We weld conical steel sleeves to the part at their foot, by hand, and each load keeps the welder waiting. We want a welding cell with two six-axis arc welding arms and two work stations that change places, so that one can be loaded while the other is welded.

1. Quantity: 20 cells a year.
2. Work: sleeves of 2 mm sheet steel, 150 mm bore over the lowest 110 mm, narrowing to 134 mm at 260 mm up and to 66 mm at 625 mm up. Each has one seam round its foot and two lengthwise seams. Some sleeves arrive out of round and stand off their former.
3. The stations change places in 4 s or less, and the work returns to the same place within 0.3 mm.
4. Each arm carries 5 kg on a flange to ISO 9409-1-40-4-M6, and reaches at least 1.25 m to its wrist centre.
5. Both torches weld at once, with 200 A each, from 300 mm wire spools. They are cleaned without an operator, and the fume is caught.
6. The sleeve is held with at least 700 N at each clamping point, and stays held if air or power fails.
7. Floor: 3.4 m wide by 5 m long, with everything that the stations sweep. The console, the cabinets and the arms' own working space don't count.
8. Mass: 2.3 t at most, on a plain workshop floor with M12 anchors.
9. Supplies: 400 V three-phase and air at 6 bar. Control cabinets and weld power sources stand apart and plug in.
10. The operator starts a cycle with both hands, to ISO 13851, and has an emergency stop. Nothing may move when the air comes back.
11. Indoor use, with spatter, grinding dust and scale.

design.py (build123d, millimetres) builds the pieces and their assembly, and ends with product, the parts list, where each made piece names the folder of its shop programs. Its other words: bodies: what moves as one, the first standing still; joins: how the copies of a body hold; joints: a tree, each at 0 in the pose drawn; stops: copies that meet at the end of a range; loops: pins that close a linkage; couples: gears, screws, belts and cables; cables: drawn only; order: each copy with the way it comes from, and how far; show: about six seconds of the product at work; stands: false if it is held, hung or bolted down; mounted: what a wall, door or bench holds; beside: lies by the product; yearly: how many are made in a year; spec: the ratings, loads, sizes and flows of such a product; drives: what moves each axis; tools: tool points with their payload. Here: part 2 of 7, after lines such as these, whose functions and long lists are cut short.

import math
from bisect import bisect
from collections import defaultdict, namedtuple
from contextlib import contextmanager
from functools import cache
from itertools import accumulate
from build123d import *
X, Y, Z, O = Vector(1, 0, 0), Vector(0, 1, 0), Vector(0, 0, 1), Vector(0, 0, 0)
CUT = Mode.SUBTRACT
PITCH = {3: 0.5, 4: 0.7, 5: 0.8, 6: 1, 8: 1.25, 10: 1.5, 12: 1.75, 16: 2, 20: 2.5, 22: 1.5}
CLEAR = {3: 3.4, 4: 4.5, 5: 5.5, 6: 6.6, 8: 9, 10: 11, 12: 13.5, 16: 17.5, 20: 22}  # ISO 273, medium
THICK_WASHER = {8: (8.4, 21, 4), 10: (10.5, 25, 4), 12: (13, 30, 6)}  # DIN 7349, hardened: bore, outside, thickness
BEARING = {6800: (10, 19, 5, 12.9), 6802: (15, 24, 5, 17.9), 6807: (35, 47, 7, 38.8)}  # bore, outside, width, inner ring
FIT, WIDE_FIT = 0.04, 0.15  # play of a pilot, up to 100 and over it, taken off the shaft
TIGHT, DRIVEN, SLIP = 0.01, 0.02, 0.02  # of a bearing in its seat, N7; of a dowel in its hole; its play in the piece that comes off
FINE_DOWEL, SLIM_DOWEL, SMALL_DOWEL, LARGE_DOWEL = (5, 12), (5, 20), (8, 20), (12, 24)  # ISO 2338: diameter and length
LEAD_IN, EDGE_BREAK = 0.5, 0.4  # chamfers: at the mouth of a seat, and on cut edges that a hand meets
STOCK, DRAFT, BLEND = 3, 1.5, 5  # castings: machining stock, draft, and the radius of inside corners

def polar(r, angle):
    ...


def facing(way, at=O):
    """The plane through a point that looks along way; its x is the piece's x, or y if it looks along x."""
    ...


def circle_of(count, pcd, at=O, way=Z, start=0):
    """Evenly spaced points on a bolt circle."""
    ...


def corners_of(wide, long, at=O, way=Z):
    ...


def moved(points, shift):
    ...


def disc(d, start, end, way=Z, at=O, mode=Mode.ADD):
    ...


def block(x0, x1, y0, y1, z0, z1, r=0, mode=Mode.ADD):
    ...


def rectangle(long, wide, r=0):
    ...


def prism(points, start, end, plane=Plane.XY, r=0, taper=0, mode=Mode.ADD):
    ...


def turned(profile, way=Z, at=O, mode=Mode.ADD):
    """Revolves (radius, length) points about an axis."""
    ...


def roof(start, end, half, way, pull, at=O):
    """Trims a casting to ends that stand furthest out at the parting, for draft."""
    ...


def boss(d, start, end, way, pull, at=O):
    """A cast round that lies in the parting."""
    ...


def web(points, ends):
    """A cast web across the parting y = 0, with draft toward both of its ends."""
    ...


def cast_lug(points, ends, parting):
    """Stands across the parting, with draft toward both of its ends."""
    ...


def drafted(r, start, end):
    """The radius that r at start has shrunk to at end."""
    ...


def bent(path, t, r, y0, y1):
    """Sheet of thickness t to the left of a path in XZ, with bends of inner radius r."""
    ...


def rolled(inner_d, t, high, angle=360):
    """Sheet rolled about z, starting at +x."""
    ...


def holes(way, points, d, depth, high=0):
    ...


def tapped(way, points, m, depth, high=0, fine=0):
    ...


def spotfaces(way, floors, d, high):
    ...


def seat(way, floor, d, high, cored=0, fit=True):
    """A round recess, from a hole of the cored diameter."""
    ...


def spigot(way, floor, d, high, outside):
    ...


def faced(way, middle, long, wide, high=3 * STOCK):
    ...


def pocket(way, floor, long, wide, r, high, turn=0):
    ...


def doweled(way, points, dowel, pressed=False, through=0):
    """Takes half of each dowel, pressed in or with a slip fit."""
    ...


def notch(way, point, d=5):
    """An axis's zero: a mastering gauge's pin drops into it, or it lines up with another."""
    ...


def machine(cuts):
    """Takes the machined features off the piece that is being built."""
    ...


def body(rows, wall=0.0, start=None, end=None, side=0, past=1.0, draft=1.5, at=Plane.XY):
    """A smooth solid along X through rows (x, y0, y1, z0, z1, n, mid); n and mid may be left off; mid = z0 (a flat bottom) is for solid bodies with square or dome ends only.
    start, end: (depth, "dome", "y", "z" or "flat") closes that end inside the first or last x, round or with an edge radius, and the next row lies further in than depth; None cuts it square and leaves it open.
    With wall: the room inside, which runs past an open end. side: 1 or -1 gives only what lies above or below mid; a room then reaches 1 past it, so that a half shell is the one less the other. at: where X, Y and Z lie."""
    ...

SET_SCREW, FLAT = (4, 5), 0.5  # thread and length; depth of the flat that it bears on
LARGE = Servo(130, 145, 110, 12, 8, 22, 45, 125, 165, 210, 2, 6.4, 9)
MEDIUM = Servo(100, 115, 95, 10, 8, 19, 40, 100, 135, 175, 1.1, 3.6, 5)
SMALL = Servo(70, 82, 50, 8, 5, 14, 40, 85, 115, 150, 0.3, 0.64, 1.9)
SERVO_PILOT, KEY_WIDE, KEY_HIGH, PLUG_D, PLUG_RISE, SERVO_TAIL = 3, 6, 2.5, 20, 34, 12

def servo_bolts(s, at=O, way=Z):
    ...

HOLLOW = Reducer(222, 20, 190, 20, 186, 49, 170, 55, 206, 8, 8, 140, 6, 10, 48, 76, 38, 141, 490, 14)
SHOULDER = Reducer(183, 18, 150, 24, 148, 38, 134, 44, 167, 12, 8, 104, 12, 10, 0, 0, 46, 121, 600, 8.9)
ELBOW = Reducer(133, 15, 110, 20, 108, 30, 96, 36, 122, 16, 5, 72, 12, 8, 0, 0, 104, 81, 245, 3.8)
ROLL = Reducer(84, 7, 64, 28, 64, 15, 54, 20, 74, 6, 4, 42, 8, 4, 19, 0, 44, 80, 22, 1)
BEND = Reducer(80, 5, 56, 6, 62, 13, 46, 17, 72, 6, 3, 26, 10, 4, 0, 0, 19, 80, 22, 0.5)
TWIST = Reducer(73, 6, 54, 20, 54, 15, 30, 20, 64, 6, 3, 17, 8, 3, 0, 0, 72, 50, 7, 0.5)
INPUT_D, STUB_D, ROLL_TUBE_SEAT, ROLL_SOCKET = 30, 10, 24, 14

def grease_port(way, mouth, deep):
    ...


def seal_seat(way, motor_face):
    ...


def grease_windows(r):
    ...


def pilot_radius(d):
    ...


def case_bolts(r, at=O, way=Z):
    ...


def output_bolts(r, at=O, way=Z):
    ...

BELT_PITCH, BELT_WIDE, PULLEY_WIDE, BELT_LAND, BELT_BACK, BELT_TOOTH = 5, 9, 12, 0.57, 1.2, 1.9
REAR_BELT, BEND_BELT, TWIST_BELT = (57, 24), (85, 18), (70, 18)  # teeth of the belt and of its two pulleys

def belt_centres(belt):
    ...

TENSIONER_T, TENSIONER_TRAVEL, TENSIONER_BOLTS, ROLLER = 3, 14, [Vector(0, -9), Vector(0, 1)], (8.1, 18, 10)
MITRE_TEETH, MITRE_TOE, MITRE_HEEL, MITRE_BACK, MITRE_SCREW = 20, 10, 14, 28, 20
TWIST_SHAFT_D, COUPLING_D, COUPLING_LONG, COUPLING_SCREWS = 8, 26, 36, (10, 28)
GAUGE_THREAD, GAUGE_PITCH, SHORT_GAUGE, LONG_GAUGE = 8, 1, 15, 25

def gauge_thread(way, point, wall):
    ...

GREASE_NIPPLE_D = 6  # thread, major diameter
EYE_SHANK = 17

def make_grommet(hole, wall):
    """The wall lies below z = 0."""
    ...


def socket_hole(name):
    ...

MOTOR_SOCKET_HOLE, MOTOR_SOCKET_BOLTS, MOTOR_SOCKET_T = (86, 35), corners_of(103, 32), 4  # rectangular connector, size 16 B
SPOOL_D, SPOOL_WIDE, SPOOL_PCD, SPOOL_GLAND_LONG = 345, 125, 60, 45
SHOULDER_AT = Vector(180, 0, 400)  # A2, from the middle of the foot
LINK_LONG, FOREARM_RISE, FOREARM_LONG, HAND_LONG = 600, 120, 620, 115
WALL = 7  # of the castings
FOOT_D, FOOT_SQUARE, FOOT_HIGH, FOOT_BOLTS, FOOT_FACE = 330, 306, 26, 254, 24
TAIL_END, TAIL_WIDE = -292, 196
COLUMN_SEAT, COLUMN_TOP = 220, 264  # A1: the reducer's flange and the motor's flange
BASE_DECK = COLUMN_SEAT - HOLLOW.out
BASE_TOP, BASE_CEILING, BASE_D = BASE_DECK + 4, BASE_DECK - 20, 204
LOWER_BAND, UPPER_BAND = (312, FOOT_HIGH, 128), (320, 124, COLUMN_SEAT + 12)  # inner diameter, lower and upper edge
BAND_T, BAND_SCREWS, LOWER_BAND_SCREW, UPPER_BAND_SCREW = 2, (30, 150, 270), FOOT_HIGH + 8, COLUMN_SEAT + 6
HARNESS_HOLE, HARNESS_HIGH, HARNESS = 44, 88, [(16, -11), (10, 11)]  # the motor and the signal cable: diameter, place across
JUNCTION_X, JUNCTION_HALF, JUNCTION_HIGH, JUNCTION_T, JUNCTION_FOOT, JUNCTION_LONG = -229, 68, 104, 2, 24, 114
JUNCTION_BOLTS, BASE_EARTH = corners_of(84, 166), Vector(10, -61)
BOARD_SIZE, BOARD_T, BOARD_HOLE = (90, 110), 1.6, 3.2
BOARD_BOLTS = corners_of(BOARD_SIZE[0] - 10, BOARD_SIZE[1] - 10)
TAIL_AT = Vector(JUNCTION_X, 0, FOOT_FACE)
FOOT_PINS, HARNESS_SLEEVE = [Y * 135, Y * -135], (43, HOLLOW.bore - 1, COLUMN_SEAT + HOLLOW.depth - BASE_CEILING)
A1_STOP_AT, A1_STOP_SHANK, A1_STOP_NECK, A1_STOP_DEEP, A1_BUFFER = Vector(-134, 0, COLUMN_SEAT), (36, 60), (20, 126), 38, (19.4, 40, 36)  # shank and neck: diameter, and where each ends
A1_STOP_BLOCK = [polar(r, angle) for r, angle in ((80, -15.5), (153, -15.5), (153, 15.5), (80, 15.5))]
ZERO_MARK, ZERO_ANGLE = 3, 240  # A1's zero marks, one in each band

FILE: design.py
def radial(angle):
    return Vector(*polar(1, angle))


def band_threads(band, z):
    return [tapped(radial(a), [radial(a) * band[0] / 2 + Z * z], 5, 10, 1) for a in BAND_SCREWS]


BASE_CUTS = [
    faced(-Z, ((TAIL_END + FOOT_D / 2) / 2, 0, 0), FOOT_D / 2 - TAIL_END + 10, FOOT_D + 10),
    spotfaces(-Z, output_bolts(HOLLOW, Z * BASE_CEILING), THICK_WASHER[10][1] + 1, 2 * STOCK),
    holes(-Z, corners_of(FOOT_BOLTS, FOOT_BOLTS), CLEAR[12], FOOT_HIGH + 1),
    doweled(-Z, FOOT_PINS, LARGE_DOWEL),
    faced(Z, Z * BASE_TOP, BASE_D + 10, BASE_D + 10),
    seat(Z, Z * BASE_DECK, HOLLOW.out_d, BASE_TOP - BASE_DECK),
    holes(Z, output_bolts(HOLLOW, Z * BASE_DECK), CLEAR[10], 22),
    seat(Z, Z * (BASE_CEILING - 5), HARNESS_SLEEVE[1] - 2 * FIT, BASE_DECK - BASE_CEILING + 5),
    spigot(Z, Z * FOOT_HIGH, LOWER_BAND[0] - 0.4, 18, FOOT_D + 20),
    pocket(Z, TAIL_AT - X * 8, JUNCTION_LONG + 24, TAIL_WIDE + 24, 10, 4),
    spotfaces(Z, corners_of(FOOT_BOLTS, FOOT_BOLTS, Z * FOOT_FACE), THICK_WASHER[12][1] + 2, 4),
    tapped(Z, moved([*JUNCTION_BOLTS, BASE_EARTH], TAIL_AT), 5, 12),
    tapped(Z, moved(BOARD_BOLTS, TAIL_AT), 3, 8),
    spotfaces(-X, [(22 - BASE_D / 2, 0, HARNESS_HIGH)], HARNESS_HOLE, 28)]
BASE_SIDE_CUTS = band_threads(LOWER_BAND, LOWER_BAND_SCREW)


@cache
def base_casting():
    rim, cone = LOWER_BAND[0] / 2 + STOCK, BASE_D / 2
    with BuildPart() as casting:
        with BuildSketch(Plane.XY.offset(-STOCK)):
            Circle(FOOT_D / 2)
            RectangleRounded(FOOT_SQUARE, FOOT_SQUARE, 26)
            with Locations((TAIL_END / 2, 0)):
                RectangleRounded(-TAIL_END, TAIL_WIDE, 12)
        extrude(amount=FOOT_HIGH + STOCK, taper=DRAFT)
        turned([(0, 0), (rim, 0), (rim, FOOT_HIGH), (rim - 0.5, FOOT_HIGH + 16), (rim - 19, FOOT_HIGH + 16, 2), (rim - 22, FOOT_HIGH, 4), (cone + 6, FOOT_HIGH, 8), (cone - 5, BASE_TOP + STOCK), (0, BASE_TOP + STOCK)])
        fillet(casting.edges().filter_by(GeomType.CIRCLE).filter_by(lambda e: abs(e.radius - rim) < 0.01), 3)
        prism(A1_STOP_BLOCK, FOOT_HIGH - 2, BASE_TOP - 1, r=6, taper=DRAFT)
        fillet(casting.edges(Select.NEW), 3)
    return casting.part


@cache
def base_core():
    """The cable room, with its print below."""
    r = BASE_D / 2
    with BuildPart() as core:
        turned([(0, -40), (r - 6, -40), (r - 4, -STOCK), (r - 17, BASE_CEILING - STOCK, 3), (0, BASE_CEILING - STOCK)])
    return core.part


@cache
def make_base():
    with BuildPart() as base:
        add(base_casting())
        add(base_core(), mode=CUT)
        machine(BASE_CUTS + BASE_SIDE_CUTS)
    return base.part


A1_STOP_PROFILE = [(0, 0), (A1_STOP_SHANK[0] / 2 - LEAD_IN, 0), (pilot_radius(A1_STOP_SHANK[0]), LEAD_IN), (pilot_radius(A1_STOP_SHANK[0]), A1_STOP_SHANK[1]), (A1_STOP_NECK[0] / 2 + 2, A1_STOP_SHANK[1]),
                   (A1_STOP_NECK[0] / 2, A1_STOP_SHANK[1] + 3), (A1_STOP_NECK[0] / 2, A1_STOP_NECK[1] - 1), (A1_STOP_NECK[0] / 2 - 1, A1_STOP_NECK[1]), (0, A1_STOP_NECK[1])]
A1_STOP_CUTS = [tapped(-Z, [O], 6, 17)]


@cache
def make_stop_pin():
    with BuildPart() as pin:
        turned(A1_STOP_PROFILE)
        machine(A1_STOP_CUTS)
    return pin.part


LOWER_BAND_HOLES = [*[(a, LOWER_BAND_SCREW - LOWER_BAND[1], CLEAR[5]) for a in BAND_SCREWS], (180, HARNESS_HIGH - LOWER_BAND[1], HARNESS_HOLE), (ZERO_ANGLE, UPPER_BAND[1] - LOWER_BAND[1] - 4, ZERO_MARK)]
UPPER_BAND_HOLES = [*[(a, UPPER_BAND_SCREW - UPPER_BAND[1], CLEAR[5]) for a in BAND_SCREWS], (ZERO_ANGLE, 6, ZERO_MARK)]


def band(sizes, openings):
    rolled(sizes[0], BAND_T, sizes[2] - sizes[1])
    for angle, z, d in openings:
        disc(d, sizes[0] / 2 - 10, sizes[0] / 2 + 10, radial(angle), Z * z, CUT)


@cache
def make_lower_band():
    with BuildPart() as cover:
        band(LOWER_BAND, LOWER_BAND_HOLES)
    return cover.part


@cache
def make_upper_band():
    with BuildPart() as cover:
        band(UPPER_BAND, UPPER_BAND_HOLES)
    return cover.part


# ---------------------------------------------------------------- junction box, across y
JUNCTION_PATH = [(-JUNCTION_HALF - JUNCTION_FOOT, 0), (-JUNCTION_HALF, 0), (-JUNCTION_HALF, JUNCTION_HIGH), (JUNCTION_HALF, JUNCTION_HIGH), (JUNCTION_HALF, 0), (JUNCTION_HALF + JUNCTION_FOOT, 0)]
JUNCTION_END = [(-JUNCTION_HALF, 0), (JUNCTION_HALF, 0), (JUNCTION_HALF, JUNCTION_HIGH, JUNCTION_T), (-JUNCTION_HALF, JUNCTION_HIGH, JUNCTION_T)]
MOTOR_SOCKET_AT, DATA_SOCKET_AT = Vector(0, 76), Vector(0, 36)
JUNCTION_LID, JUNCTION_MOUTH, JUNCTION_LID_BOLTS = rectangle(128, 106, 6), rectangle(108, 88, 3), corners_of(118, 60)
JUNCTION_RIM_T, GASKET_T, GASKET_SQUEEZE = 5, 2, 0.3
JUNCTION_RIM_CUTS = [tapped(Z, moved(JUNCTION_LID_BOLTS, Z * JUNCTION_RIM_T), 4, JUNCTION_RIM_T + 2 * PITCH[4])]


def junction_mouth(start, end):
    prism(JUNCTION_MOUTH, start, end, mode=CUT)
    for p in JUNCTION_LID_BOLTS:
        disc(CLEAR[4], start, end, at=p, mode=CUT)


@cache
def make_junction_hood():
    with BuildPart() as hood:
        bent(JUNCTION_PATH, JUNCTION_T, JUNCTION_T, -JUNCTION_LONG / 2, JUNCTION_LONG / 2)
        for p in JUNCTION_BOLTS:
            disc(CLEAR[5], 0, JUNCTION_T, at=(p.Y, p.X, 0), mode=CUT)
        junction_mouth(JUNCTION_HIGH, JUNCTION_HIGH + JUNCTION_T)
    return hood.part


@cache
def make_junction_rim():
    with BuildPart() as rim:
        prism(JUNCTION_LID, 0, JUNCTION_RIM_T)
        prism(JUNCTION_MOUTH, 0, JUNCTION_RIM_T, mode=CUT)
        machine(JUNCTION_RIM_CUTS)
    return rim.part


@cache
def make_junction_gasket():
    with BuildPart() as gasket:
        prism(JUNCTION_LID, 0, GASKET_T)
        junction_mouth(0, GASKET_T)
    return gasket.part


@cache
def make_junction_lid():
    with BuildPart() as lid:
        prism(JUNCTION_LID, 0, JUNCTION_T)
        for p in JUNCTION_LID_BOLTS:
            disc(CLEAR[4], 0, JUNCTION_T, at=p, mode=CUT)
    return lid.part


@cache
def make_junction_front():
    with BuildPart() as end:
        prism(JUNCTION_END, 0, JUNCTION_T)
        disc(HARNESS_HOLE, 0, JUNCTION_T, at=(0, HARNESS_HIGH - FOOT_FACE, 0), mode=CUT)
    return end.part


@cache
def make_socket_panel():
    with BuildPart() as end:
        prism(JUNCTION_END, 0, JUNCTION_T)
        prism(rectangle(*MOTOR_SOCKET_HOLE, 1), 0, JUNCTION_T, Plane(MOTOR_SOCKET_AT), mode=CUT)
        for p in MOTOR_SOCKET_BOLTS:
            disc(CLEAR[4], 0, JUNCTION_T, at=p + MOTOR_SOCKET_AT, mode=CUT)
        disc(socket_hole("Data socket"), 0, JUNCTION_T, at=DATA_SOCKET_AT, mode=CUT)
    return end.part


CLAMP_BUSH_HIGH = 14


def clamp_bush(hole, leads):
    disc(hole + 0.6, 0, CLAMP_BUSH_HIGH)
    for d, p in leads:
        disc(d, 0, CLAMP_BUSH_HIGH, at=p, mode=CUT)


@cache
def make_harness_clamp():
    """Grips the harness where it enters the base, and where it leaves the column."""
    with BuildPart() as bush:
        clamp_bush(HARNESS_HOLE, [(d, Y * y) for d, y in HARNESS])
    return bush.part


@cache
def make_harness_seal():
    """Shuts the junction box round the harness."""
    with BuildPart() as seal:
        add(make_grommet(HARNESS_HOLE, JUNCTION_T))
        disc(HARNESS_HOLE - 2, -JUNCTION_T - 2, 2)
        for d, y in HARNESS:
            disc(d, -JUNCTION_T - 2, 2, at=X * y, mode=CUT)
    return seal.part


@cache
def make_resolver_board():
    with BuildPart() as board:
        block(-BOARD_SIZE[0] / 2, BOARD_SIZE[0] / 2, -BOARD_SIZE[1] / 2, BOARD_SIZE[1] / 2, 0, BOARD_T)
        for p in BOARD_BOLTS:
            disc(BOARD_HOLE, 0, BOARD_T, at=p, mode=CUT)
    return board.part


# ---------------------------------------------------------------- rotating column, parted on y = 0
PLATE_R, BARREL_R, BARREL_ENDS, BARREL_ROOM = 166, 109, (-98, 45), 98
SHOULDER_SEAT, SHOULDER_MOTOR = -72, -20  # along y
A1_MOTOR = Vector(-HOLLOW.offset, 0, COLUMN_TOP)
COLUMN_NECK, COLUMN_NECK_ENDS = [(38, 250), (150, 240), (222, 305), (150, 310), (95, 360), (78, 385)], (-78, 36)
COLUMN_NECK_ROOM = [(58, 274), (150, 274), (102, 300), (72, 336)]
SPOOL_BOLTS = [Vector(-45, 95, COLUMN_TOP), Vector(-90, 95, COLUMN_TOP)]
EYE_AT = SHOULDER_AT + Z * (BARREL_R + 6)
COLUMN_STOP, COLUMN_STOP_END = [(25, 231), (147, 231), (132, 266), (58, 266), (58, 299), (25, 299)], -168  # the link's buffers land on it 2 degrees past each end of A2's range
A2_GAUGE_Y = -91
A2_GREASE_ROOM = (130, 8)  # behind the reducer: across and deep
A1_PORTS, A2_PORTS = [(Z, p + Z * COLUMN_TOP) for p in grease_windows(HOLLOW)], [(way, SHOULDER_AT + way * (BARREL_R - 2) - Y * 42) for way in (Z, X.rotate(Axis.Y, 58))]
COLUMN_PORT_CUTS = [cut for ports, deep in ((A1_PORTS, 26), (A2_PORTS, 48)) for way, p in ports for cut in grease_port(way, p, deep)]
COLUMN_CUTS = [
    faced(-Z, Z * COLUMN_SEAT, 2 * PLATE_R + 10, 2 * PLATE_R + 10, 4 * STOCK + 2),
    seat(-Z, Z * (COLUMN_SEAT + HOLLOW.depth + 1), HOLLOW.body, HOLLOW.depth + 1),
    spigot(-Z, Z * UPPER_BAND[2], UPPER_BAND[0] - 0.4, UPPER_BAND[2] - COLUMN_SEAT, 2 * PLATE_R + 20),
    tapped(-Z, case_bolts(HOLLOW, Z * COLUMN_SEAT), HOLLOW.m, 17),
    doweled(-Z, [(HOLLOW.pcd / 2, 0, COLUMN_SEAT)], SMALL_DOWEL, pressed=True),
    seat(-Z, A1_STOP_AT + Z * A1_STOP_DEEP, A1_STOP_SHANK[0], A1_STOP_DEEP),
    spotfaces(-Z, [Z * (COLUMN_TOP + 10)], HARNESS_HOLE, COLUMN_TOP - COLUMN_SEAT),
    spotfaces(-Z, [A1_MOTOR + Z * 10], INPUT_D + 4, COLUMN_TOP - COLUMN_SEAT),
    pocket(Z, (-100, 0, COLUMN_TOP), 160, 340, 10, 10),
    seat(Z, A1_MOTOR - Z * (SERVO_PILOT + 0.5), MEDIUM.pilot, SERVO_PILOT + 0.5),
    tapped(Z, servo_bolts(MEDIUM, A1_MOTOR), MEDIUM.m, 17),
    seal_seat(Z, A1_MOTOR),
    holes(Z, [(A1_STOP_AT.X, 0, COLUMN_TOP)], CLEAR[6], COLUMN_TOP - COLUMN_SEAT - A1_STOP_DEEP + 1),
    spotfaces(Z, [p for _, p in A1_PORTS], 16, 8),
    tapped(Z, SPOOL_BOLTS, 10, 20),
    spotfaces(Z, [EYE_AT], 28, 5),
    tapped(Z, [EYE_AT], 10, EYE_SHANK + 6),
    notch(Z, SHOULDER_AT + Vector(0, A2_GAUGE_Y, drafted(BARREL_R, 0, A2_GAUGE_Y))),
    seat(-Y, SHOULDER_AT + Y * BARREL_ENDS[0], 2 * BARREL_R, STOCK + 1, SHOULDER.outside - 4, fit=False),
    seat(-Y, SHOULDER_AT + Y * SHOULDER_SEAT, SHOULDER.outside + 3, SHOULDER_SEAT - BARREL_ENDS[0], 140, fit=False),
    seat(-Y, SHOULDER_AT + Y * (SHOULDER_SEAT + SHOULDER.depth + 1), SHOULDER.body, SHOULDER.depth + 1),
    seat(-Y, SHOULDER_AT + Y * (SHOULDER_SEAT + SHOULDER.depth + 1 + A2_GREASE_ROOM[1]), *A2_GREASE_ROOM, fit=False),
    tapped(-Y, case_bolts(SHOULDER, SHOULDER_AT + Y * SHOULDER_SEAT, Y), SHOULDER.m, 19),
    seat(Y, SHOULDER_AT + Y * SHOULDER_MOTOR, 2 * BARREL_ROOM - 10, STOCK + 1, fit=False),
    seat(Y, SHOULDER_AT + Y * (SHOULDER_MOTOR - SERVO_PILOT - 0.5), LARGE.pilot, SERVO_PILOT + 0.5),
    spotfaces(Y, [SHOULDER_AT + Y * (SHOULDER_MOTOR - 30)], INPUT_D + 4, 30),
    seal_seat(Y, SHOULDER_AT + Y * SHOULDER_MOTOR),
    tapped(Y, servo_bolts(LARGE, SHOULDER_AT + Y * SHOULDER_MOTOR, Y), LARGE.m, 16),
    *band_threads(UPPER_BAND, UPPER_BAND_SCREW)]


@cache
def column_casting():
    right, left = BARREL_ENDS[0] - STOCK, BARREL_ENDS[1]
    floor = SHOULDER_SEAT + SHOULDER.depth + 1 - STOCK
    with BuildPart() as casting:
        turned([(0, COLUMN_SEAT - 4 * STOCK), (PLATE_R, COLUMN_SEAT - 4 * STOCK), (PLATE_R, 250, 4), (PLATE_R - 24, COLUMN_TOP + 10), (0, COLUMN_TOP + 10)])
        roof(COLUMN_SEAT - 1.5, COLUMN_TOP + 1.5, PLATE_R + 1, Z, Y)
        web(COLUMN_NECK, COLUMN_NECK_ENDS)
        turned([(0, right), (drafted(BARREL_R, 0, right), right), (BARREL_R, 0), (drafted(BARREL_R, 0, left), left, 3), (0, left)], Y, SHOULDER_AT)
        fillet(casting.edges(Select.NEW), BLEND)
        for end, way in zip(COLUMN_NECK_ENDS, (-1, 1)):
            prism(COLUMN_NECK_ROOM, -end, -way * 8, Plane.XZ, r=5, taper=DRAFT, mode=CUT)
        boss(34, -18, 2, Z, Y, EYE_AT)
        prism(COLUMN_STOP, 0, -COLUMN_STOP_END, Plane.XZ, r=6, taper=DRAFT)
        turned([(0, right), (SHOULDER.outside / 2 - 1, right), (SHOULDER.outside / 2 - 2, SHOULDER_SEAT - STOCK, 3), (SHOULDER.body / 2 - STOCK, SHOULDER_SEAT - STOCK), (SHOULDER.body / 2 - STOCK - 1, floor, 3), (0, floor)], Y, SHOULDER_AT, CUT)
    return casting.part


@cache
def column_core():
    """Two cores: the recesses for the A1 reducer and for the A2 motor."""
    with BuildPart() as core:
        boss(HOLLOW.body - 2 * STOCK, COLUMN_SEAT - 70, COLUMN_SEAT + HOLLOW.depth - STOCK, Z, Y)
        turned([(0, BARREL_ENDS[1] + 40), (BARREL_ROOM - 2, BARREL_ENDS[1] + 40), (BARREL_ROOM, BARREL_ENDS[1]), (BARREL_ROOM - 2, SHOULDER_MOTOR + STOCK, 3), (0, SHOULDER_MOTOR + STOCK)], Y, SHOULDER_AT)
    return core.part


@cache
def make_column():
    with BuildPart() as column:
        add(column_casting())
        add(column_core(), mode=CUT)
        machine(COLUMN_CUTS + COLUMN_PORT_CUTS)
    return column.part


SPOOL_AT, SPOOL_PLATE_T, SPOOL_BEND = Vector(-160, 218, 474), 10, 12  # the A3 motor passes inside the bracket when the link leans back
SPOOL_PATH = [(70, 0), (SPOOL_AT.Y, 0), (SPOOL_AT.Y, SPOOL_AT.Z - COLUMN_TOP + 48)]
SPOOL_OUTLINE = [(20, -5), (115, -5), (115, 45), (50 - SPOOL_AT.X, 170, 25), (50 - SPOOL_AT.X, SPOOL_PATH[2][1] - 2, 25), (-45 - SPOOL_AT.X, SPOOL_PATH[2][1] - 2, 30), (20, 75, 30)]  # back along the arm, and up


@cache
def make_spool_bracket():
    """Its x is the arm's y, and its y points backward."""
    with BuildPart() as bracket:
        bent(SPOOL_PATH, SPOOL_PLATE_T, SPOOL_BEND, 0, 440)
        prism(SPOOL_OUTLINE, 0, 2 * SPOOL_AT.Y, Plane.YZ, mode=Mode.INTERSECT)
        for p in SPOOL_BOLTS:
            disc(CLEAR[10], 0, SPOOL_PLATE_T, at=(p.Y, -p.X, 0), mode=CUT)
        for p in circle_of(3, SPOOL_PCD, SPOOL_AT, Y):
            disc(CLEAR[8], -SPOOL_PLATE_T, 0, X, (p.Y, -p.X, p.Z - COLUMN_TOP), CUT)
    return bracket.part


# ---------------------------------------------------------------- link arm: A2 at the origin, A3 up z, parted on x = 0
LINK_PLANE = Plane(O, x_dir=Z, z_dir=X)
LINK_ROWS = [(-88, 128, 186, -88, 88, 4, 0), (10, 128, 194, -90, 90, 4, 0), (120, 128, 216, -78, 78, 4.5, 0), (250, 131, 234, -66, 66, 4.5, 0),
             (400, 132, 236, -58, 58, 4.5, 0), (510, 130, 204, -58, 58, 4.5, 0), (595, 128, 168, -66, 66, 4, 0), (666, 128, 164, -66, 66, 4, 0)]
LINK_ENDS = dict(start=(88, "y"), end=(66, "y"), at=LINK_PLANE)
ELBOW_SEAT, ELBOW_RIM, ELBOW_MOTOR = -90, -112, 20  # along y
Hub = namedtuple("Hub", "z d face output floor mouth lid lid_face reducer")
LOWER_HUB = Hub(0, 188, BARREL_ENDS[0] - 2, SHOULDER_SEAT - SHOULDER.out, -136, 126, 156, -198, SHOULDER)
UPPER_HUB = Hub(LINK_LONG, 142, ELBOW_RIM - 2, ELBOW_SEAT - ELBOW.out, -142, 90, 116, -176, ELBOW)
GUIDE_FACE, GUIDE_BOLTS = -240, (250, 390)
LINK_BUFFERS = [(X, Vector(86, -152, 122)), (-X, Vector(-86, -152, 143))]  # A2's
GAUGE_LUG, GAUGE_LUG_ENDS = [(-134, 109), (-82, 109), (-82, 133), (-134, 133)], (-12, 12)  # over the column's barrel
STOP_LUG, STOP_LUG_ENDS = [(-135, LINK_LONG - 103), (-66, LINK_LONG - 103), (-66, LINK_LONG - 78), (-135, LINK_LONG - 78)], (-4, 32)  # under the elbow's barrel
ELBOW_BUFFERS = [(way, Vector(x, -96, LINK_LONG - 90)) for way, x in zip((-X, X), STOP_LUG_ENDS)]  # A3's
STOP_PAD = [(-144, LINK_LONG), (-144, LINK_LONG - 115), (-134, LINK_LONG - 155), (-120, LINK_LONG - 155), (-120, LINK_LONG)]  # the hub's floor runs on under that lug
LID_PLAY = 3  # round a lid, in its recess
A2_GAUGE, A3_GAUGE = Vector(0, A2_GAUGE_Y, GAUGE_LUG[2][1]), Vector(10, -76, STOP_LUG[0][1])


def lid_bolts(hub, at=O, way=Z):
    return circle_of(4, (hub.mouth + hub.lid) / 2, at, way, 45)


def hub_cuts(hub):
    at, r = lambda y: Vector(0, y, hub.z), hub.reducer
    rim = hub.output + r.out - r.top - 2
    return [faced(Y, at(hub.face), hub.d + 6, hub.d + 6, 4 * STOCK), seat(Y, at(rim), r.rim + 4, hub.face - rim, fit=False), seat(Y, at(hub.output), r.out_d, rim - hub.output),
            holes(Y, output_bolts(r, at(hub.output), Y), CLEAR[r.out_m], hub.output - hub.floor + 2),
            seat(-Y, at(hub.lid_face), hub.lid + 2 * LID_PLAY, 20, hub.mouth - 10, fit=False), seat(-Y, at(hub.floor), hub.mouth - 1, 8, fit=False),
            tapped(-Y, lid_bolts(hub, at(hub.lid_face), Y), 4, 8)]


LINK_CUTS = [*hub_cuts(LOWER_HUB), *hub_cuts(UPPER_HUB), faced(-Y, (0, GUIDE_FACE, sum(GUIDE_BOLTS) / 2), 50, 190),
             tapped(-Y, [(0, GUIDE_FACE, z) for z in GUIDE_BOLTS], 6, 14)]
LINK_SIDE_CUTS = [*[tapped(way, [p], 6, 10) for way, p in LINK_BUFFERS + ELBOW_BUFFERS], gauge_thread(Z, A2_GAUGE, LONG_GAUGE), gauge_thread(-Z, A3_GAUGE, LONG_GAUGE)]


@cache
def link_casting():
    with BuildPart() as casting:
        add(body(LINK_ROWS, **LINK_ENDS))
        for hub in (LOWER_HUB, UPPER_HUB):
            boss(hub.d, hub.floor - 8, hub.face + STOCK, Y, X, Z * hub.z)
            boss(hub.lid + 2, hub.lid_face - STOCK, hub.floor - 14, Y, X, Z * hub.z)
            fillet(casting.edges(Select.NEW), BLEND)
        for z in GUIDE_BOLTS:
            boss(32, GUIDE_FACE - STOCK, GUIDE_FACE + 12, Y, X, Z * z)
        for way, p in LINK_BUFFERS:
            turned([(0, -26), (19, -26), (17, 0), (0, 0)], way, p)
        cast_lug(GAUGE_LUG, GAUGE_LUG_ENDS, Plane.YZ)
        cast_lug(STOP_LUG, STOP_LUG_ENDS, Plane.YZ)
        fillet(casting.edges(Select.NEW), BLEND)
    return casting.part

@cache
def link_core():
    """The link's hollow, with a print through each lid's opening."""
    with BuildPart() as core:
        add(body(LINK_ROWS, WALL, **LINK_ENDS))
        for hub in (LOWER_HUB, UPPER_HUB):
            disc(hub.d + 8, hub.floor - 2, hub.face, Y, Z * hub.z, CUT)
            ring, wall = hub.lid / 2 + 1, hub.lid / 2 + LID_PLAY + WALL
            turned([(0, -30), (wall + 12, -30), (wall, 4), (ring, 15), (0, 15)], Y, Vector(0, hub.lid_face, hub.z), CUT)  # the lid's seat, and a wall round its recess
        prism(STOP_PAD, -UPPER_HUB.d / 2, UPPER_HUB.d / 2, Plane.YZ, mode=CUT)
        for z in GUIDE_BOLTS:
            disc(30, GUIDE_FACE, GUIDE_FACE + 22, Y, Z * z, CUT)
        for way, p in LINK_BUFFERS:
            disc(30, -22, 0, way, p, CUT)
        for hub in (LOWER_HUB, UPPER_HUB):
            boss(hub.mouth, hub.lid_face - 45, hub.floor - 5, Y, X, Z * hub.z)
    return core.part


@cache
def make_link():
    with BuildPart() as link:
        add(link_casting())
        add(link_core(), mode=CUT)
        machine(LINK_CUTS + LINK_SIDE_CUTS)
    return link.part


WASHER_RING_T = 4


@cache
def make_washer_ring(hub):
    """Spreads the load of a hub's screw heads on the casting."""
    r, outside = hub.reducer, hub.mouth - 2
    with BuildPart() as ring:
        disc(outside, 0, WASHER_RING_T)
        disc(2 * r.out_pcd - outside, 0, WASHER_RING_T, mode=CUT)
        for p in output_bolts(r):
            disc(CLEAR[r.out_m], 0, WASHER_RING_T, at=p, mode=CUT)
    return ring.part


LID_T, WIDE_WASHER = 4, (6.4, 18, 1.6)  # ISO 7093


@cache
def make_lid(hub):
    with BuildPart() as lid:
        turned([(0, 0), (hub.mouth / 2 - 5, 0), (hub.mouth / 2 - 5, -4), (hub.mouth / 2 - 2, -4), (hub.mouth / 2 - 1, 0), (hub.lid / 2, 0), (hub.lid / 2, LID_T, 2), (0, LID_T)])
        for p in lid_bolts(hub):
            disc(CLEAR[4], 0, LID_T, at=p, mode=CUT)
    return lid.part


GUIDE_HALF, GUIDE_DEEP, GUIDE_LONG, CONDUIT_D, CONDUIT_X, GUIDE_FLOOR = 56, 48, 220, 36, 32, 8


@cache
def make_conduit_guide():
    """Lies on z = 0, its two ways along y."""
    with BuildPart() as guide:
        prism([(-GUIDE_HALF, 0), (GUIDE_HALF, 0), (GUIDE_HALF, GUIDE_DEEP), (-GUIDE_HALF, GUIDE_DEEP)], -GUIDE_LONG / 2, GUIDE_LONG / 2, Plane.XZ, r=20)
        block(-9.5, 9.5, -GUIDE_LONG / 2, GUIDE_LONG / 2, GUIDE_FLOOR, GUIDE_DEEP, mode=CUT)
        for side in (-1, 1):
            disc(CONDUIT_D + 4, -GUIDE_LONG / 2, GUIDE_LONG / 2, Y, (side * CONDUIT_X, 0, GUIDE_DEEP / 2), CUT)
            disc(CLEAR[6], 0, GUIDE_FLOOR, at=(0, side * (GUIDE_BOLTS[1] - GUIDE_BOLTS[0]) / 2, 0), mode=CUT)
    return guide.part


# ---------------------------------------------------------------- arm housing: A3 at the origin, parted on y = 0
ARM_REAR, ARM_FRONT, ROLL_SEAT, ELBOW_R, FEEDER_PAD = -80, 391, 376, 76, 184
ARM_ROWS = [(ARM_REAR - 3 * STOCK, 70, 170, -132, 132, 3.5, 0), (-20, 70, 170, -132, 132, 3.5, 0), (40, 68, 172, -112, 112, 3, 0), (120, 66, 174, -76, 76, 2.6, 0),
            (200, 65, 175, -58, 58, 2.3, 0), (300, 65, 175, -55, 55, 2, 0), (ARM_FRONT + 3 * STOCK, 65, 175, -55, 55, 2, 0)]
ARM_ROOM = [(ARM_REAR - 50, 90, 150, -110, 110, 4, 0), (-62, 90, 150, -110, 110, 4, 0), (-25, 80, 160, -121, 121, 3.5, 0), (40, 76, 164, -103, 103, 3, 0), (120, 73, 167, -68, 68, 2.6, 0),
            (200, 72, 168, -51, 51, 2.3, 0), (300, 73, 167, -47, 47, 2, 0), (340, 91, 149, -29, 29, 2, 0), (ARM_FRONT + 50, 91, 149, -29, 29, 2, 0)]
ARM_YOKE, ARM_RIB = [(-58, 42), (62, 38), (80, 72), (52, 104), (-58, 104)], [(40, -50), (230, 68), (40, 72)]
ARM_PAD_WEB = [(-48, 160), (98, 160), (95, FEEDER_PAD + STOCK), (-45, FEEDER_PAD + STOCK)]
AXIS_4 = Z * FOREARM_RISE
ELBOW_STOPS = [[(60, 24), (115, 4), (121, 22), (70, 66), (55, 60)], [(-55, 33), (-98, 46), (-98, 65), (-77, 65), (-77, 88), (-45, 88), (-45, 50)]]  # the buffers land on them 2 degrees past each end of A3's range
A4_GAUGE_R = 48.5
A3_PORTS = [(way, way * (ELBOW_R - 1) - Y * 40) for way in (-X, -Z)]
SERVICE_HOLE, BELT_WINDOWS = 44, [Vector(-54, y, 162) for y in (-72, 72)]  # plugged; the rear belts are hooked on and their tension is checked through them
MOTOR_PLATE_BOLTS, MOTOR_PLATE_PINS = corners_of(82, 83), [Vector(-121, 0), Vector(121, 0)]
FEEDER_PAD_BOLTS = corners_of(100, 32, (25, 0, FEEDER_PAD))
REAR_FACE = facing(-X, AXIS_4 + X * ARM_REAR)
ARM_CUTS = [
    faced(-Y, Y * ELBOW_RIM, 2 * ELBOW_R, 2 * ELBOW_R, STOCK + 1),
    seat(-Y, Y * ELBOW_SEAT, ELBOW.outside + 3, ELBOW_SEAT - ELBOW_RIM, 96, fit=False),
    seat(-Y, Y * (ELBOW_SEAT + ELBOW.depth + 1), ELBOW.body, ELBOW.depth + 1, 96),
    tapped(-Y, case_bolts(ELBOW, Y * ELBOW_SEAT, Y), ELBOW.m, 12),
    pocket(Y, Y * ELBOW_MOTOR, 2 * ELBOW_R + 12, MEDIUM.side + 2, 10, STOCK + 1),
    seat(Y, Y * (ELBOW_MOTOR - SERVO_PILOT - 0.5), MEDIUM.pilot, SERVO_PILOT + 0.5),
    spotfaces(Y, [Y * (ELBOW_MOTOR - 26)], INPUT_D + 4, 26),
    seal_seat(Y, Y * ELBOW_MOTOR),
    tapped(Y, servo_bolts(MEDIUM, Y * ELBOW_MOTOR, Y), MEDIUM.m, 22),
    faced(-X, REAR_FACE.origin, 274, 104, 4 * STOCK),
    tapped(-X, [REAR_FACE.from_local_coords(p) for p in MOTOR_PLATE_BOLTS], 6, 15),
    doweled(-X, [REAR_FACE.from_local_coords(p) for p in MOTOR_PLATE_PINS], SLIM_DOWEL),
    faced(X, AXIS_4 + X * ARM_FRONT, 116, 116, 4 * STOCK),
    seat(X, AXIS_4 + X * ROLL_SEAT, ROLL.outside + 4, ARM_FRONT - ROLL_SEAT, 54, fit=False),
    seat(X, AXIS_4 + X * (ROLL_SEAT - ROLL.depth - 1), ROLL.body, ROLL.depth + 1, 54),
    tapped(X, case_bolts(ROLL, AXIS_4 + X * ROLL_SEAT, X), ROLL.m, 11),
    notch(X, AXIS_4 + Vector(ARM_FRONT, 0, A4_GAUGE_R)),
    faced(Z, (25, 0, FEEDER_PAD), 160, 80),
    *[seat(Z, p, SERVICE_HOLE + 7, 9, fit=False) for p in BELT_WINDOWS],
    spotfaces(Z, moved(BELT_WINDOWS, Z * -22), SERVICE_HOLE, 22),
    tapped(Z, FEEDER_PAD_BOLTS, 8, 18)]
ARM_SIDE_CUTS = [notch(-Z, (A3_GAUGE.X, A3_GAUGE.Y, -math.sqrt(drafted(ELBOW_R + 1, 0, A3_GAUGE.Y) ** 2 - A3_GAUGE.X ** 2))), *[cut for way, p in A3_PORTS for cut in grease_port(way, p, 28)]]


@cache
def arm_casting():
    right, left = ELBOW_RIM - STOCK, ELBOW_MOTOR + STOCK
    with BuildPart() as casting:
        add(body(ARM_ROWS, at=Plane.XZ))
        roof(ARM_REAR - 2, ARM_FRONT + 1, 140, X, Y)
        for outline, ends in ((ARM_PAD_WEB, (-34, 34)), (ARM_RIB, (-12, 12)), (ARM_YOKE, (-100, 19))):
            web(outline, ends)
            fillet(casting.edges(Select.NEW), BLEND)
        turned([(0, right), (drafted(ELBOW_R + 1, 0, right), right), (ELBOW_R + 1, 0), (drafted(ELBOW_R + 1, 0, left), left), (0, left)], Y)
        for outline in ELBOW_STOPS:
            prism(outline, 0, -ELBOW_RIM - 2, Plane.XZ, r=4, taper=DRAFT)
        turned([(0, right), (ELBOW.outside / 2 - 1, right), (ELBOW.outside / 2 - 2, ELBOW_SEAT - STOCK, 3), (52, ELBOW_SEAT - STOCK), (49, -2, 6), (0, -2)], Y, mode=CUT)
    return casting.part


@cache
def arm_core():
    """The room for the belts and the drive shafts, with a print at each end."""
    with BuildPart() as core:
        add(body(ARM_ROOM, at=Plane.XZ))
        roof(ARM_REAR - 44, ARM_FRONT + 44, 120, X, Y)
    return core.part


@cache
def make_arm_housing():
    with BuildPart() as arm:
        add(arm_casting())
        add(arm_core(), mode=CUT)
        machine(ARM_CUTS + ARM_SIDE_CUTS)
    return arm.part


# ---------------------------------------------------------------- wrist drive behind the elbow; z points backward from the arm's rear face
MOTOR_PLATE_T, MOTOR_PLATE_SIZE, SPACER_LONG = 12, (264, 100, 32), 62
MOTOR_SPACING = belt_centres(REAR_BELT)
MOTOR_PLACES = [Vector(x, 0, MOTOR_PLATE_T) for x in (-MOTOR_SPACING, 0, MOTOR_SPACING)]
# The two outer motors slide in slots: inward to let their belts over the pulleys' flanges, outward to tension them. Their screws go into nut bars.
# Each comes out through its slot with its pulley on. The plate then slides off the tubes, which stay in the arm, and the belts come off over their rear ends.
SLIDE_IN, SLIDE_OUT, PULLEY_SLOT, NUT_BAR_WIDE, NUT_BAR_T, NUT_BAR_SEAT, NUT_BAR_SPAN = 12, 2, 44, 10, 5, 7, SMALL.pcd / math.sqrt(2)
NUT_BARS = [Vector(p.X, side * NUT_BAR_SPAN / 2, NUT_BAR_SEAT) for p in MOTOR_PLACES[::2] for side in (-1, 1)]
NUT_BAR_CUTS = [tapped(Z, [(side * NUT_BAR_SPAN / 2, 0, NUT_BAR_T) for side in (-1, 1)], SMALL.m, NUT_BAR_T + 2)]


def motor_slot(way, floor, wide, high, span=0):
    return pocket(way, floor - X * math.copysign((SLIDE_IN - SLIDE_OUT) / 2, floor.X), span + wide + SLIDE_IN + SLIDE_OUT, wide, wide, high)


MOTOR_PLATE_CUTS = [
    *[motor_slot(Z, p - Z * (SERVO_PILOT + 0.5), SMALL.pilot + 0.2, SERVO_PILOT + 0.5) for p in MOTOR_PLACES[::2]],
    *[motor_slot(Z, p - Z * (MOTOR_PLATE_T + 1), PULLEY_SLOT, MOTOR_PLATE_T - SERVO_PILOT + 0.5) for p in MOTOR_PLACES[::2]],
    *[motor_slot(Z, q, 6, MOTOR_PLATE_T - NUT_BAR_SEAT + 0.5) for p in MOTOR_PLACES[::2] for q in servo_bolts(SMALL, (p.X, 0, NUT_BAR_SEAT - 0.5))],
    *[motor_slot(-Z, p, NUT_BAR_WIDE + 0.6, NUT_BAR_SEAT, NUT_BAR_SPAN) for p in NUT_BARS],
    holes(Z, MOTOR_PLACES[1:2], 20, MOTOR_PLATE_T + 1),
    tapped(Z, servo_bolts(SMALL, MOTOR_PLACES[1]), SMALL.m, MOTOR_PLATE_T + 2),
    holes(Z, moved(MOTOR_PLATE_BOLTS, Z * MOTOR_PLATE_T), CLEAR[6], MOTOR_PLATE_T + 1),
    doweled(Z, moved(MOTOR_PLATE_PINS, Z * MOTOR_PLATE_T), SLIM_DOWEL, pressed=True, through=MOTOR_PLATE_T),
    seat(-Z, Z * BEARING[6802][2], BEARING[6802][1] - TIGHT, BEARING[6802][2])]
SPACER_OUTLINE = rectangle(SMALL.side, SMALL.side, 5)
SPACER_CUTS = [spotfaces(Z, [-Z], COUPLING_D + 6, SPACER_LONG + 1), seat(Z, Z * (SPACER_LONG - SERVO_PILOT - 0.5), SMALL.pilot, SERVO_PILOT + 0.5, COUPLING_D + 6),
               holes(Z, servo_bolts(SMALL, Z * SPACER_LONG), CLEAR[SMALL.m], SPACER_LONG + 1)]
KEY_HOLE, KEY_HOLE_AT, TWIST_TURN = 18, Vector(0, SMALL.side / 2, 32), -81  # plugged; the coupling's screw on the motor's shaft is turned to face it
SPACER_SIDE_CUTS = [holes(Y, [KEY_HOLE_AT], KEY_HOLE, (SMALL.side - COUPLING_D) / 2)]


@cache
def make_motor_plate():
    with BuildPart() as plate:
        prism(rectangle(*MOTOR_PLATE_SIZE), 0, MOTOR_PLATE_T)
        machine(MOTOR_PLATE_CUTS)
    return plate.part


@cache
def make_nut_bar():
    with BuildPart() as bar:
        with BuildSketch():
            SlotCenterToCenter(NUT_BAR_SPAN, NUT_BAR_WIDE)
        extrude(amount=NUT_BAR_T)
        machine(NUT_BAR_CUTS)
    return bar.part


@cache
def make_motor_spacer():
    with BuildPart() as spacer:
        prism(SPACER_OUTLINE, 0, SPACER_LONG)
        machine(SPACER_CUTS + SPACER_SIDE_CUTS)
    return spacer.part


BEND_CROSS, TWIST_CROSS = -belt_centres(BEND_BELT), -belt_centres(TWIST_BELT)  # the wrist's two cross shafts, behind A5
BEND_BELT_X, ROLL_BELT_X, WRIST_REAR, ADAPTER_REAR = ARM_REAR + 1, ARM_REAR + 18, 405, ARM_FRONT + 2
ROLL_TUBE = (ROLL_BELT_X + BEARING[6802][2] + 1, ROLL_SEAT - ROLL.tail + ROLL_SOCKET - 1)  # each from its rear to its front end
BEND_TUBE = (ARM_REAR - BEARING[6802][2], FOREARM_LONG + BEND_CROSS - MITRE_TOE)
TWIST_SHAFT = (ARM_REAR - MOTOR_PLATE_T - SPACER_LONG + SMALL.reach + 1, FOREARM_LONG + TWIST_CROSS - MITRE_TOE)
ROLL_TUBE_LONG, BEND_TUBE_LONG, TWIST_SHAFT_LONG = (b - a for a, b in (ROLL_TUBE, BEND_TUBE, TWIST_SHAFT))
BEND_TUBE_SEATS, BUSH = (ROLL_BELT_X + BEARING[6802][2] - BEND_TUBE[0], BEND_TUBE[1] - WRIST_REAR + 2), (TWIST_SHAFT_D + 0.03, 11, 12)


def flat(d, start, end, deep=FLAT):
    return faced(X, (d / 2 - deep, 0, (start + end) / 2), d + 2, end - start, 2 * deep + 1)


def stepped_tube(bore, d, seat_d, rear, front, long, play=0):
    """With play, its nose and its last 6 at the rear are slip fits."""
    r, nose = seat_d / 2, (seat_d - play) / 2
    return [(bore / 2, 0), (nose - 0.4, 0), (nose, 0.4), *([(nose, 6), (r, 6.5)] if play else []), (r, rear), (d / 2, rear), (d / 2, long - front), (nose, long - front), (nose, long - 0.8), (nose - 0.8, long), (bore / 2, long)]


# The shafts are located at their gears. The middle tube is held on the adapter's bearing, between its shoulder and a spacer behind its gear, and slides in the
# rear bearing. The centre shaft is held on the bush in that tube's nose, between a collar and a spacer, and its coupling takes the end float. A shim behind each
# gear sets its mesh. The outer tube is held on the bearing in its pulley, and has 1 of end float in the reducer's socket.
ROLL_TUBE_D, BEND_TUBE_D, BEND_TUBE_BORE, SHIM_T, END_PLAY = 25, 16, 10, 0.5, 0.05
BEND_GEAR_BACK, TWIST_GEAR_BACK = (FOREARM_LONG + x - MITRE_BACK for x in (BEND_CROSS, TWIST_CROSS))
BEND_SHIM, TWIST_SHIM = (15, 21, SHIM_T), (TWIST_SHAFT_D, 14, SHIM_T)  # DIN 988
SLEEVES = {"A5 gear spacer": (15.1, 17.8, BEND_GEAR_BACK - SHIM_T - WRIST_REAR - STOCK), "A6 gear spacer": (BUSH[0], 10.8, TWIST_GEAR_BACK - SHIM_T - BEND_TUBE[1]),
           "Pulley spacer": (15.1, 17.8, ROLL_BELT_X - BEND_BELT_X - PULLEY_WIDE), "Shaft collar": (BUSH[0], BEND_TUBE_BORE - 0.6, 10)}  # bore, outside, length
STEADY_BUSH = (TWIST_SHAFT_D + 0.1, BEND_TUBE_BORE - FIT, 10)  # half-way along the centre shaft, against whirling at 6000 rpm
ROLL_TUBE_PROFILE = stepped_tube(ROLL.bore, ROLL_TUBE_D, ROLL_TUBE_SEAT, 18, ROLL_SOCKET + 2, ROLL_TUBE_LONG)
ROLL_TUBE_CUTS = [flat(ROLL_TUBE_SEAT, -1, 17), flat(ROLL_TUBE_SEAT, ROLL_TUBE_LONG - ROLL_SOCKET - 1, ROLL_TUBE_LONG + 1, 2 * FLAT)]
BEND_TUBE_PROFILE = [*stepped_tube(BEND_TUBE_BORE, BEND_TUBE_D, BEARING[6802][0], *BEND_TUBE_SEATS, BEND_TUBE_LONG, SLIP)[:-1], (BUSH[1] / 2, BEND_TUBE_LONG), (BUSH[1] / 2, BEND_TUBE_LONG - BUSH[2]), (BEND_TUBE_BORE / 2, BEND_TUBE_LONG - BUSH[2])]
BEND_TUBE_CUTS = [flat(15, 7, 17), flat(15, BEND_TUBE_LONG - 15, BEND_TUBE_LONG + 1)]
TWIST_SHAFT_CUTS = [flat(TWIST_SHAFT_D, -1, 13), flat(TWIST_SHAFT_D, TWIST_SHAFT_LONG - 15, TWIST_SHAFT_LONG + 1)]


def sleeve_profile(name):
    bore, outside, long = SLEEVES[name]
    return [(bore / 2, 0), (outside / 2, 0), (outside / 2, long), (bore / 2, long)]


@cache
def make_sleeve(name):
    with BuildPart() as sleeve:
        turned(sleeve_profile(name))
    return sleeve.part


@cache
def make_shim(bore, outside, t):
    with BuildPart() as shim:
        disc(outside, 0, t)
        disc(bore, 0, t, mode=CUT)
    return shim.part


@cache
def make_roll_tube():
    with BuildPart() as tube:
        turned(ROLL_TUBE_PROFILE)
        machine(ROLL_TUBE_CUTS)
    return tube.part


@cache
def make_bend_tube():
    with BuildPart() as tube:
        turned(BEND_TUBE_PROFILE)
        machine(BEND_TUBE_CUTS)
    return tube.part


@cache
def make_twist_shaft():
    with BuildPart() as shaft:
        disc(TWIST_SHAFT_D, 0, TWIST_SHAFT_LONG)
        machine(TWIST_SHAFT_CUTS)
    return shaft.part


# ---------------------------------------------------------------- wrist: A5 along y at the origin, parted on z = 0
COLLAR_D, COLLAR_LONG, WRIST_PILOT, WRIST_BACK = 110, 13, 60, WRIST_REAR - FOREARM_LONG
FORK_GAP, FORK_ROOT, WRIST_SIDE, WRIST_SEAT, SWING_HALF, NECK_HALF = 39, -102, 53, 47, 37, 30
WRIST_ROWS = [(WRIST_BACK + 8, -44, 44, -30, 30, 4, 0), (-190, -57, 57, -35, 35, 6, 0), (-110, -58, 58, -38, 38, 8, 0), (-55, -58, 58, -46, 46, 8, 0), (-5, -58, 58, -50, 50, 8, 0), (50, -58, 58, -50, 50, 8, 0)]
COLLAR_BOLTS = corners_of(36, 91)  # across and up
CARTRIDGE_D, CARTRIDGE_FLANGE, CARTRIDGE_T, CARTRIDGE_PCD = 35, 52, 5, 44
CARTRIDGES = [(Y, BEND_CROSS), (-Y, TWIST_CROSS), (-Y, 0)]
COVER_BOLTS, COVER_HIGH, COVER_FLOOR, COVER_WALL, COVER_RADII = [(-52, -30), (-52, 30), (-95, -26), (-95, 26)], 22, 5, 3, (46, 30)
BELT_Y, TENSIONER_X, COVER_EDGE = WRIST_SEAT + BEND.flange + BEND.depth + 0.5, -73, 10
A5_GAUGE, A5_GAUGE_LUG = Vector(57, WRIST_SIDE, 0), [(38, 35), (67, 35), (67, WRIST_SIDE + STOCK), (38, WRIST_SIDE + STOCK)]
WRIST_NIPPLE, SWING_NIPPLE = Vector(TWIST_CROSS - MITRE_SCREW, 0, -34), Vector(48, 0, -TWIST.outside / 2)  # they grease the mitre gears
WRIST_DRAIN = Vector(BEND_CROSS - MITRE_SCREW, 0, -35)  # a key reaches the set screws of the two shafts' gears through it and the nipple's hole


def cartridge_bolts(at=O, way=Z):
    return circle_of(4, CARTRIDGE_PCD, at, way, 45)


def collar_bolts(x):
    return [Vector(x, p.X, p.Y) for p in COLLAR_BOLTS]


def cartridge_cuts(way, x):
    at = X * x + way * WRIST_SEAT
    return [seat(way, at, CARTRIDGE_FLANGE + 1, WRIST_SIDE - WRIST_SEAT, fit=False), seat(way, at - way * (10 if x == 0 else 20), CARTRIDGE_D, 10 if x == 0 else 20), tapped(way, cartridge_bolts(at, way), 3, 9)]


WRIST_CUTS = [
    faced(-X, X * WRIST_BACK, COLLAR_D + 6, COLLAR_D + 6),
    seat(-X, X * (WRIST_BACK + STOCK + 0.5), WRIST_PILOT, STOCK + 0.5, 34),
    holes(-X, collar_bolts(WRIST_BACK), CLEAR[5], COLLAR_LONG + 3),
    *[pocket(way, X * (WRIST_BACK + COLLAR_LONG + 9) + way * 39, 20, 96, 8, COLLAR_D / 2 - 39) for way in (Z, -Z)],  # seats of the collar's screws
    *[faced(way, way * WRIST_SIDE - X * 77, 294, 104) for way in (Y, -Y)],
    seat(Y, Y * WRIST_SEAT, BEND.outside + 1, WRIST_SIDE - WRIST_SEAT, fit=False),
    seat(Y, Y * (FORK_GAP - 2), BEND.rim, WRIST_SEAT - FORK_GAP + 2),
    tapped(Y, case_bolts(BEND, Y * WRIST_SEAT, Y), BEND.m, 9),
    gauge_thread(Y, A5_GAUGE, SHORT_GAUGE),
    holes(-X, [(WRIST_BACK, 0, A4_GAUGE_R)], GAUGE_THREAD + 0.5, COLLAR_LONG + 3),
    spotfaces(-Z, [WRIST_NIPPLE], 14, 4),
    tapped(-Z, [WRIST_NIPPLE], GREASE_NIPPLE_D, 11),
    grease_port(-Z, WRIST_DRAIN, 0)[0],
    *[cut for way, x in CARTRIDGES for cut in cartridge_cuts(way, x)],
    *[tapped(way, [facing(way, way * WRIST_SIDE).from_local_coords(p) for p in (*COVER_BOLTS, *moved(TENSIONER_BOLTS, X * TENSIONER_X))], 4, 9.5) for way in (Y, -Y)]]


@cache
def wrist_casting():
    with BuildPart() as casting:
        add(body(WRIST_ROWS, end=(50, "y"), draft=2 * DRAFT))
        boss(COLLAR_D, WRIST_BACK - STOCK, WRIST_BACK + COLLAR_LONG, X, Z)
        cast_lug(A5_GAUGE_LUG, (-9, 9), Plane.XY)
        gap = [(FORK_ROOT, -FORK_GAP, 12), (70, -FORK_GAP), (70, FORK_GAP), (FORK_ROOT, FORK_GAP, 12)]
        for end in (-55, 55):
            prism(gap, 0, end, taper=-DRAFT, mode=CUT)
    return casting.part


@cache
def wrist_core():
    """The gear room, with prints through the collar and both cross bores."""
    with BuildPart() as core:
        prism([(-192, -NECK_HALF), (-111, -NECK_HALF), (-111, NECK_HALF), (-192, NECK_HALF)], -25, 25, r=8)
        fillet(core.faces().filter_by(Axis.Z).edges(), BLEND)
        boss(38, WRIST_BACK - 35, -185, X, Z)
        for way, x in CARTRIDGES[:2]:
            boss(CARTRIDGE_D - 2 * STOCK, 20, 85, way, Z, X * x)
    return core.part


@cache
def make_wrist_housing():
    with BuildPart() as wrist:
        add(wrist_casting())
        add(wrist_core(), mode=CUT)
        machine(WRIST_CUTS)
    return wrist.part


def cover_outline(inset):
    """The belt cover's outline: two circles and their tangents."""
    front, rear = (r - inset for r in COVER_RADII)
    lean = 90 + math.degrees(math.asin((front - rear) / -BEND_CROSS))
    with BuildSketch() as outline:
        with BuildLine():
            nose = CenterArc((0, 0), front, -lean, 2 * lean)
            heel = CenterArc((BEND_CROSS, 0), rear, lean, 360 - 2 * lean)
            Line(nose @ 1, heel @ 0)
            Line(heel @ 1, nose @ 0)
        make_face()
    return outline.sketch


@cache
def make_wrist_cover():
    with BuildPart() as room:
        extrude(cover_outline(COVER_WALL), amount=COVER_HIGH - COVER_WALL)
        fillet(room.faces().sort_by(Axis.Z)[-1].edges(), COVER_EDGE - COVER_WALL)
        for p in COVER_BOLTS:
            disc(13, 0, COVER_HIGH, at=p, mode=CUT)
    with BuildPart() as cover:
        extrude(cover_outline(0), amount=COVER_HIGH)
        fillet(cover.faces().sort_by(Axis.Z)[-1].edges(), COVER_EDGE)
        add(room.part, mode=CUT)
        machine([holes(Z, COVER_BOLTS, CLEAR[4], 1, COVER_FLOOR), spotfaces(Z, moved(COVER_BOLTS, Z * COVER_FLOOR), 8.5, COVER_HIGH)])
    return cover.part


# The adapter between the A4 reducer and the wrist, along z from its rear face
ADAPTER_T, ADAPTER_LONG, ADAPTER_FLOOR = WRIST_REAR - ADAPTER_REAR, WRIST_REAR - ADAPTER_REAR + STOCK, 10
ADAPTER_RECESS, ADAPTER_BEARING, ADAPTER_SEAT = ROLL_SEAT + ROLL.out - ADAPTER_REAR, ADAPTER_LONG - BEARING[6802][2], (BEARING[6802][1] - TIGHT) / 2
ADAPTER_PROFILE = [(ROLL.out_d / 2 + 0.4, 0), (COLLAR_D / 2 - 0.5, 0), (COLLAR_D / 2, 0.5), (COLLAR_D / 2, ADAPTER_T), ((WRIST_PILOT - FIT) / 2, ADAPTER_T), ((WRIST_PILOT - FIT) / 2, ADAPTER_LONG - 0.5),
                   ((WRIST_PILOT - FIT) / 2 - 0.5, ADAPTER_LONG), (12.4, ADAPTER_LONG), (ADAPTER_SEAT, ADAPTER_LONG - 0.4), (ADAPTER_SEAT, ADAPTER_BEARING), (10, ADAPTER_BEARING), (10, ADAPTER_RECESS), (ROLL.out_d / 2, ADAPTER_RECESS), (ROLL.out_d / 2, 0.4)]
ADAPTER_CUTS = [spotfaces(Z, output_bolts(ROLL, Z * ADAPTER_FLOOR), 8, ADAPTER_LONG - ADAPTER_FLOOR), holes(Z, output_bolts(ROLL, Z * ADAPTER_FLOOR), CLEAR[4], ADAPTER_FLOOR - 2),
                tapped(Z, moved(COLLAR_BOLTS, Z * ADAPTER_T), 5, ADAPTER_T + 2), gauge_thread(Z, (0, A4_GAUGE_R, ADAPTER_T), ADAPTER_T)]


@cache
def make_wrist_adapter():
    with BuildPart() as adapter:
        turned(ADAPTER_PROFILE)
        machine(ADAPTER_CUTS)
    return adapter.part


# A cross shaft in its bearing cartridge, along z from the mitre gear's apex
CARTRIDGE_R, CARTRIDGE_TOP, CARTRIDGE_SEAT = (CARTRIDGE_D - FIT / 2) / 2, WRIST_SEAT + CARTRIDGE_T, (BEARING[6800][1] - TIGHT) / 2
CARTRIDGE_PROFILE = [(9.9, MITRE_BACK), (CARTRIDGE_R - 0.5, MITRE_BACK), (CARTRIDGE_R, MITRE_BACK + 0.5), (CARTRIDGE_R, WRIST_SEAT), (CARTRIDGE_FLANGE / 2, WRIST_SEAT), (CARTRIDGE_FLANGE / 2, CARTRIDGE_TOP),
                     (9.9, CARTRIDGE_TOP), (CARTRIDGE_SEAT, CARTRIDGE_TOP - 0.4), (CARTRIDGE_SEAT, CARTRIDGE_TOP - 5), (8, CARTRIDGE_TOP - 5), (8, MITRE_BACK + 5), (CARTRIDGE_SEAT, MITRE_BACK + 5), (CARTRIDGE_SEAT, MITRE_BACK + 0.4)]
CARTRIDGE_CUTS = [holes(Z, cartridge_bolts(Z * CARTRIDGE_TOP), CLEAR[3], CARTRIDGE_T + 1)]
CROSS_SHAFT_END = BELT_Y + PULLEY_WIDE
CROSS_SHAFT_PROFILE = [(0, MITRE_TOE), (STUB_D / 2 - 0.4, MITRE_TOE), (STUB_D / 2, MITRE_TOE + 0.4), (STUB_D / 2, CARTRIDGE_TOP), (6.25, CARTRIDGE_TOP), (6.25, BELT_Y), (STUB_D / 2, BELT_Y),
                       (STUB_D / 2, CROSS_SHAFT_END - 0.4), (STUB_D / 2 - 0.4, CROSS_SHAFT_END), (0, CROSS_SHAFT_END)]
CROSS_SHAFT_CUTS = [flat(STUB_D, MITRE_TOE - 1, MITRE_SCREW + 5), flat(STUB_D, BELT_Y + 1, CROSS_SHAFT_END + 1)]


@cache
def make_cartridge():
    with BuildPart() as cartridge:
        turned(CARTRIDGE_PROFILE)
        machine(CARTRIDGE_CUTS)
    return cartridge.part


@cache
def make_cross_shaft():
    with BuildPart() as shaft:
        turned(CROSS_SHAFT_PROFILE)
        machine(CROSS_SHAFT_CUTS)
    return shaft.part


# ---------------------------------------------------------------- swing frame and tool flange
SWING_D, TWIST_SEAT, BEND_OUTPUT, SWING_FLOOR, SWING_ROOM = 75, 83, WRIST_SEAT + BEND.flange - BEND.out, 27, 36
SWING_CUTS = [
    *[faced(way, way * SWING_HALF, SWING_D + 6, SWING_D + 6) for way in (Y, -Y)],
    seat(Y, Y * BEND_OUTPUT, BEND.out_d, SWING_HALF - BEND_OUTPUT),
    holes(Y, output_bolts(BEND, Y * BEND_OUTPUT, Y), CLEAR[BEND.out_m], BEND_OUTPUT - SWING_FLOOR + 1),
    spotfaces(-Y, [Y * SWING_FLOOR], SWING_ROOM + 4, SWING_FLOOR + SWING_HALF),
    seat(-Y, Y * (BEARING[6807][2] - SWING_HALF), BEARING[6807][1] - TIGHT, BEARING[6807][2], SWING_ROOM + 4),
    faced(X, X * TWIST_SEAT, SWING_D + 6, SWING_D + 6),
    seat(X, X * (TWIST_SEAT - TWIST.depth - 1), TWIST.body, TWIST.depth + 1, SWING_ROOM - 2),
    tapped(X, case_bolts(TWIST, X * TWIST_SEAT, X), TWIST.m, 8),
    notch(Y, (A5_GAUGE.X, TWIST.outside / 2, 0)),
    notch(-Y, (TWIST_SEAT - 5, -TWIST.outside / 2, 0), ZERO_MARK)]
SWING_SIDE_CUTS = [tapped(-Z, [SWING_NIPPLE], GREASE_NIPPLE_D, (TWIST.outside - SWING_ROOM) / 2 + 2.5, 1)]


@cache
def swing_casting():
    with BuildPart() as casting:
        boss(SWING_D + 3, -SWING_HALF - STOCK, SWING_HALF + STOCK, Y, Z)
        boss(TWIST.outside, 0, TWIST_SEAT + STOCK, X, Z)
        fillet(casting.edges(Select.NEW), 3)
    return casting.part
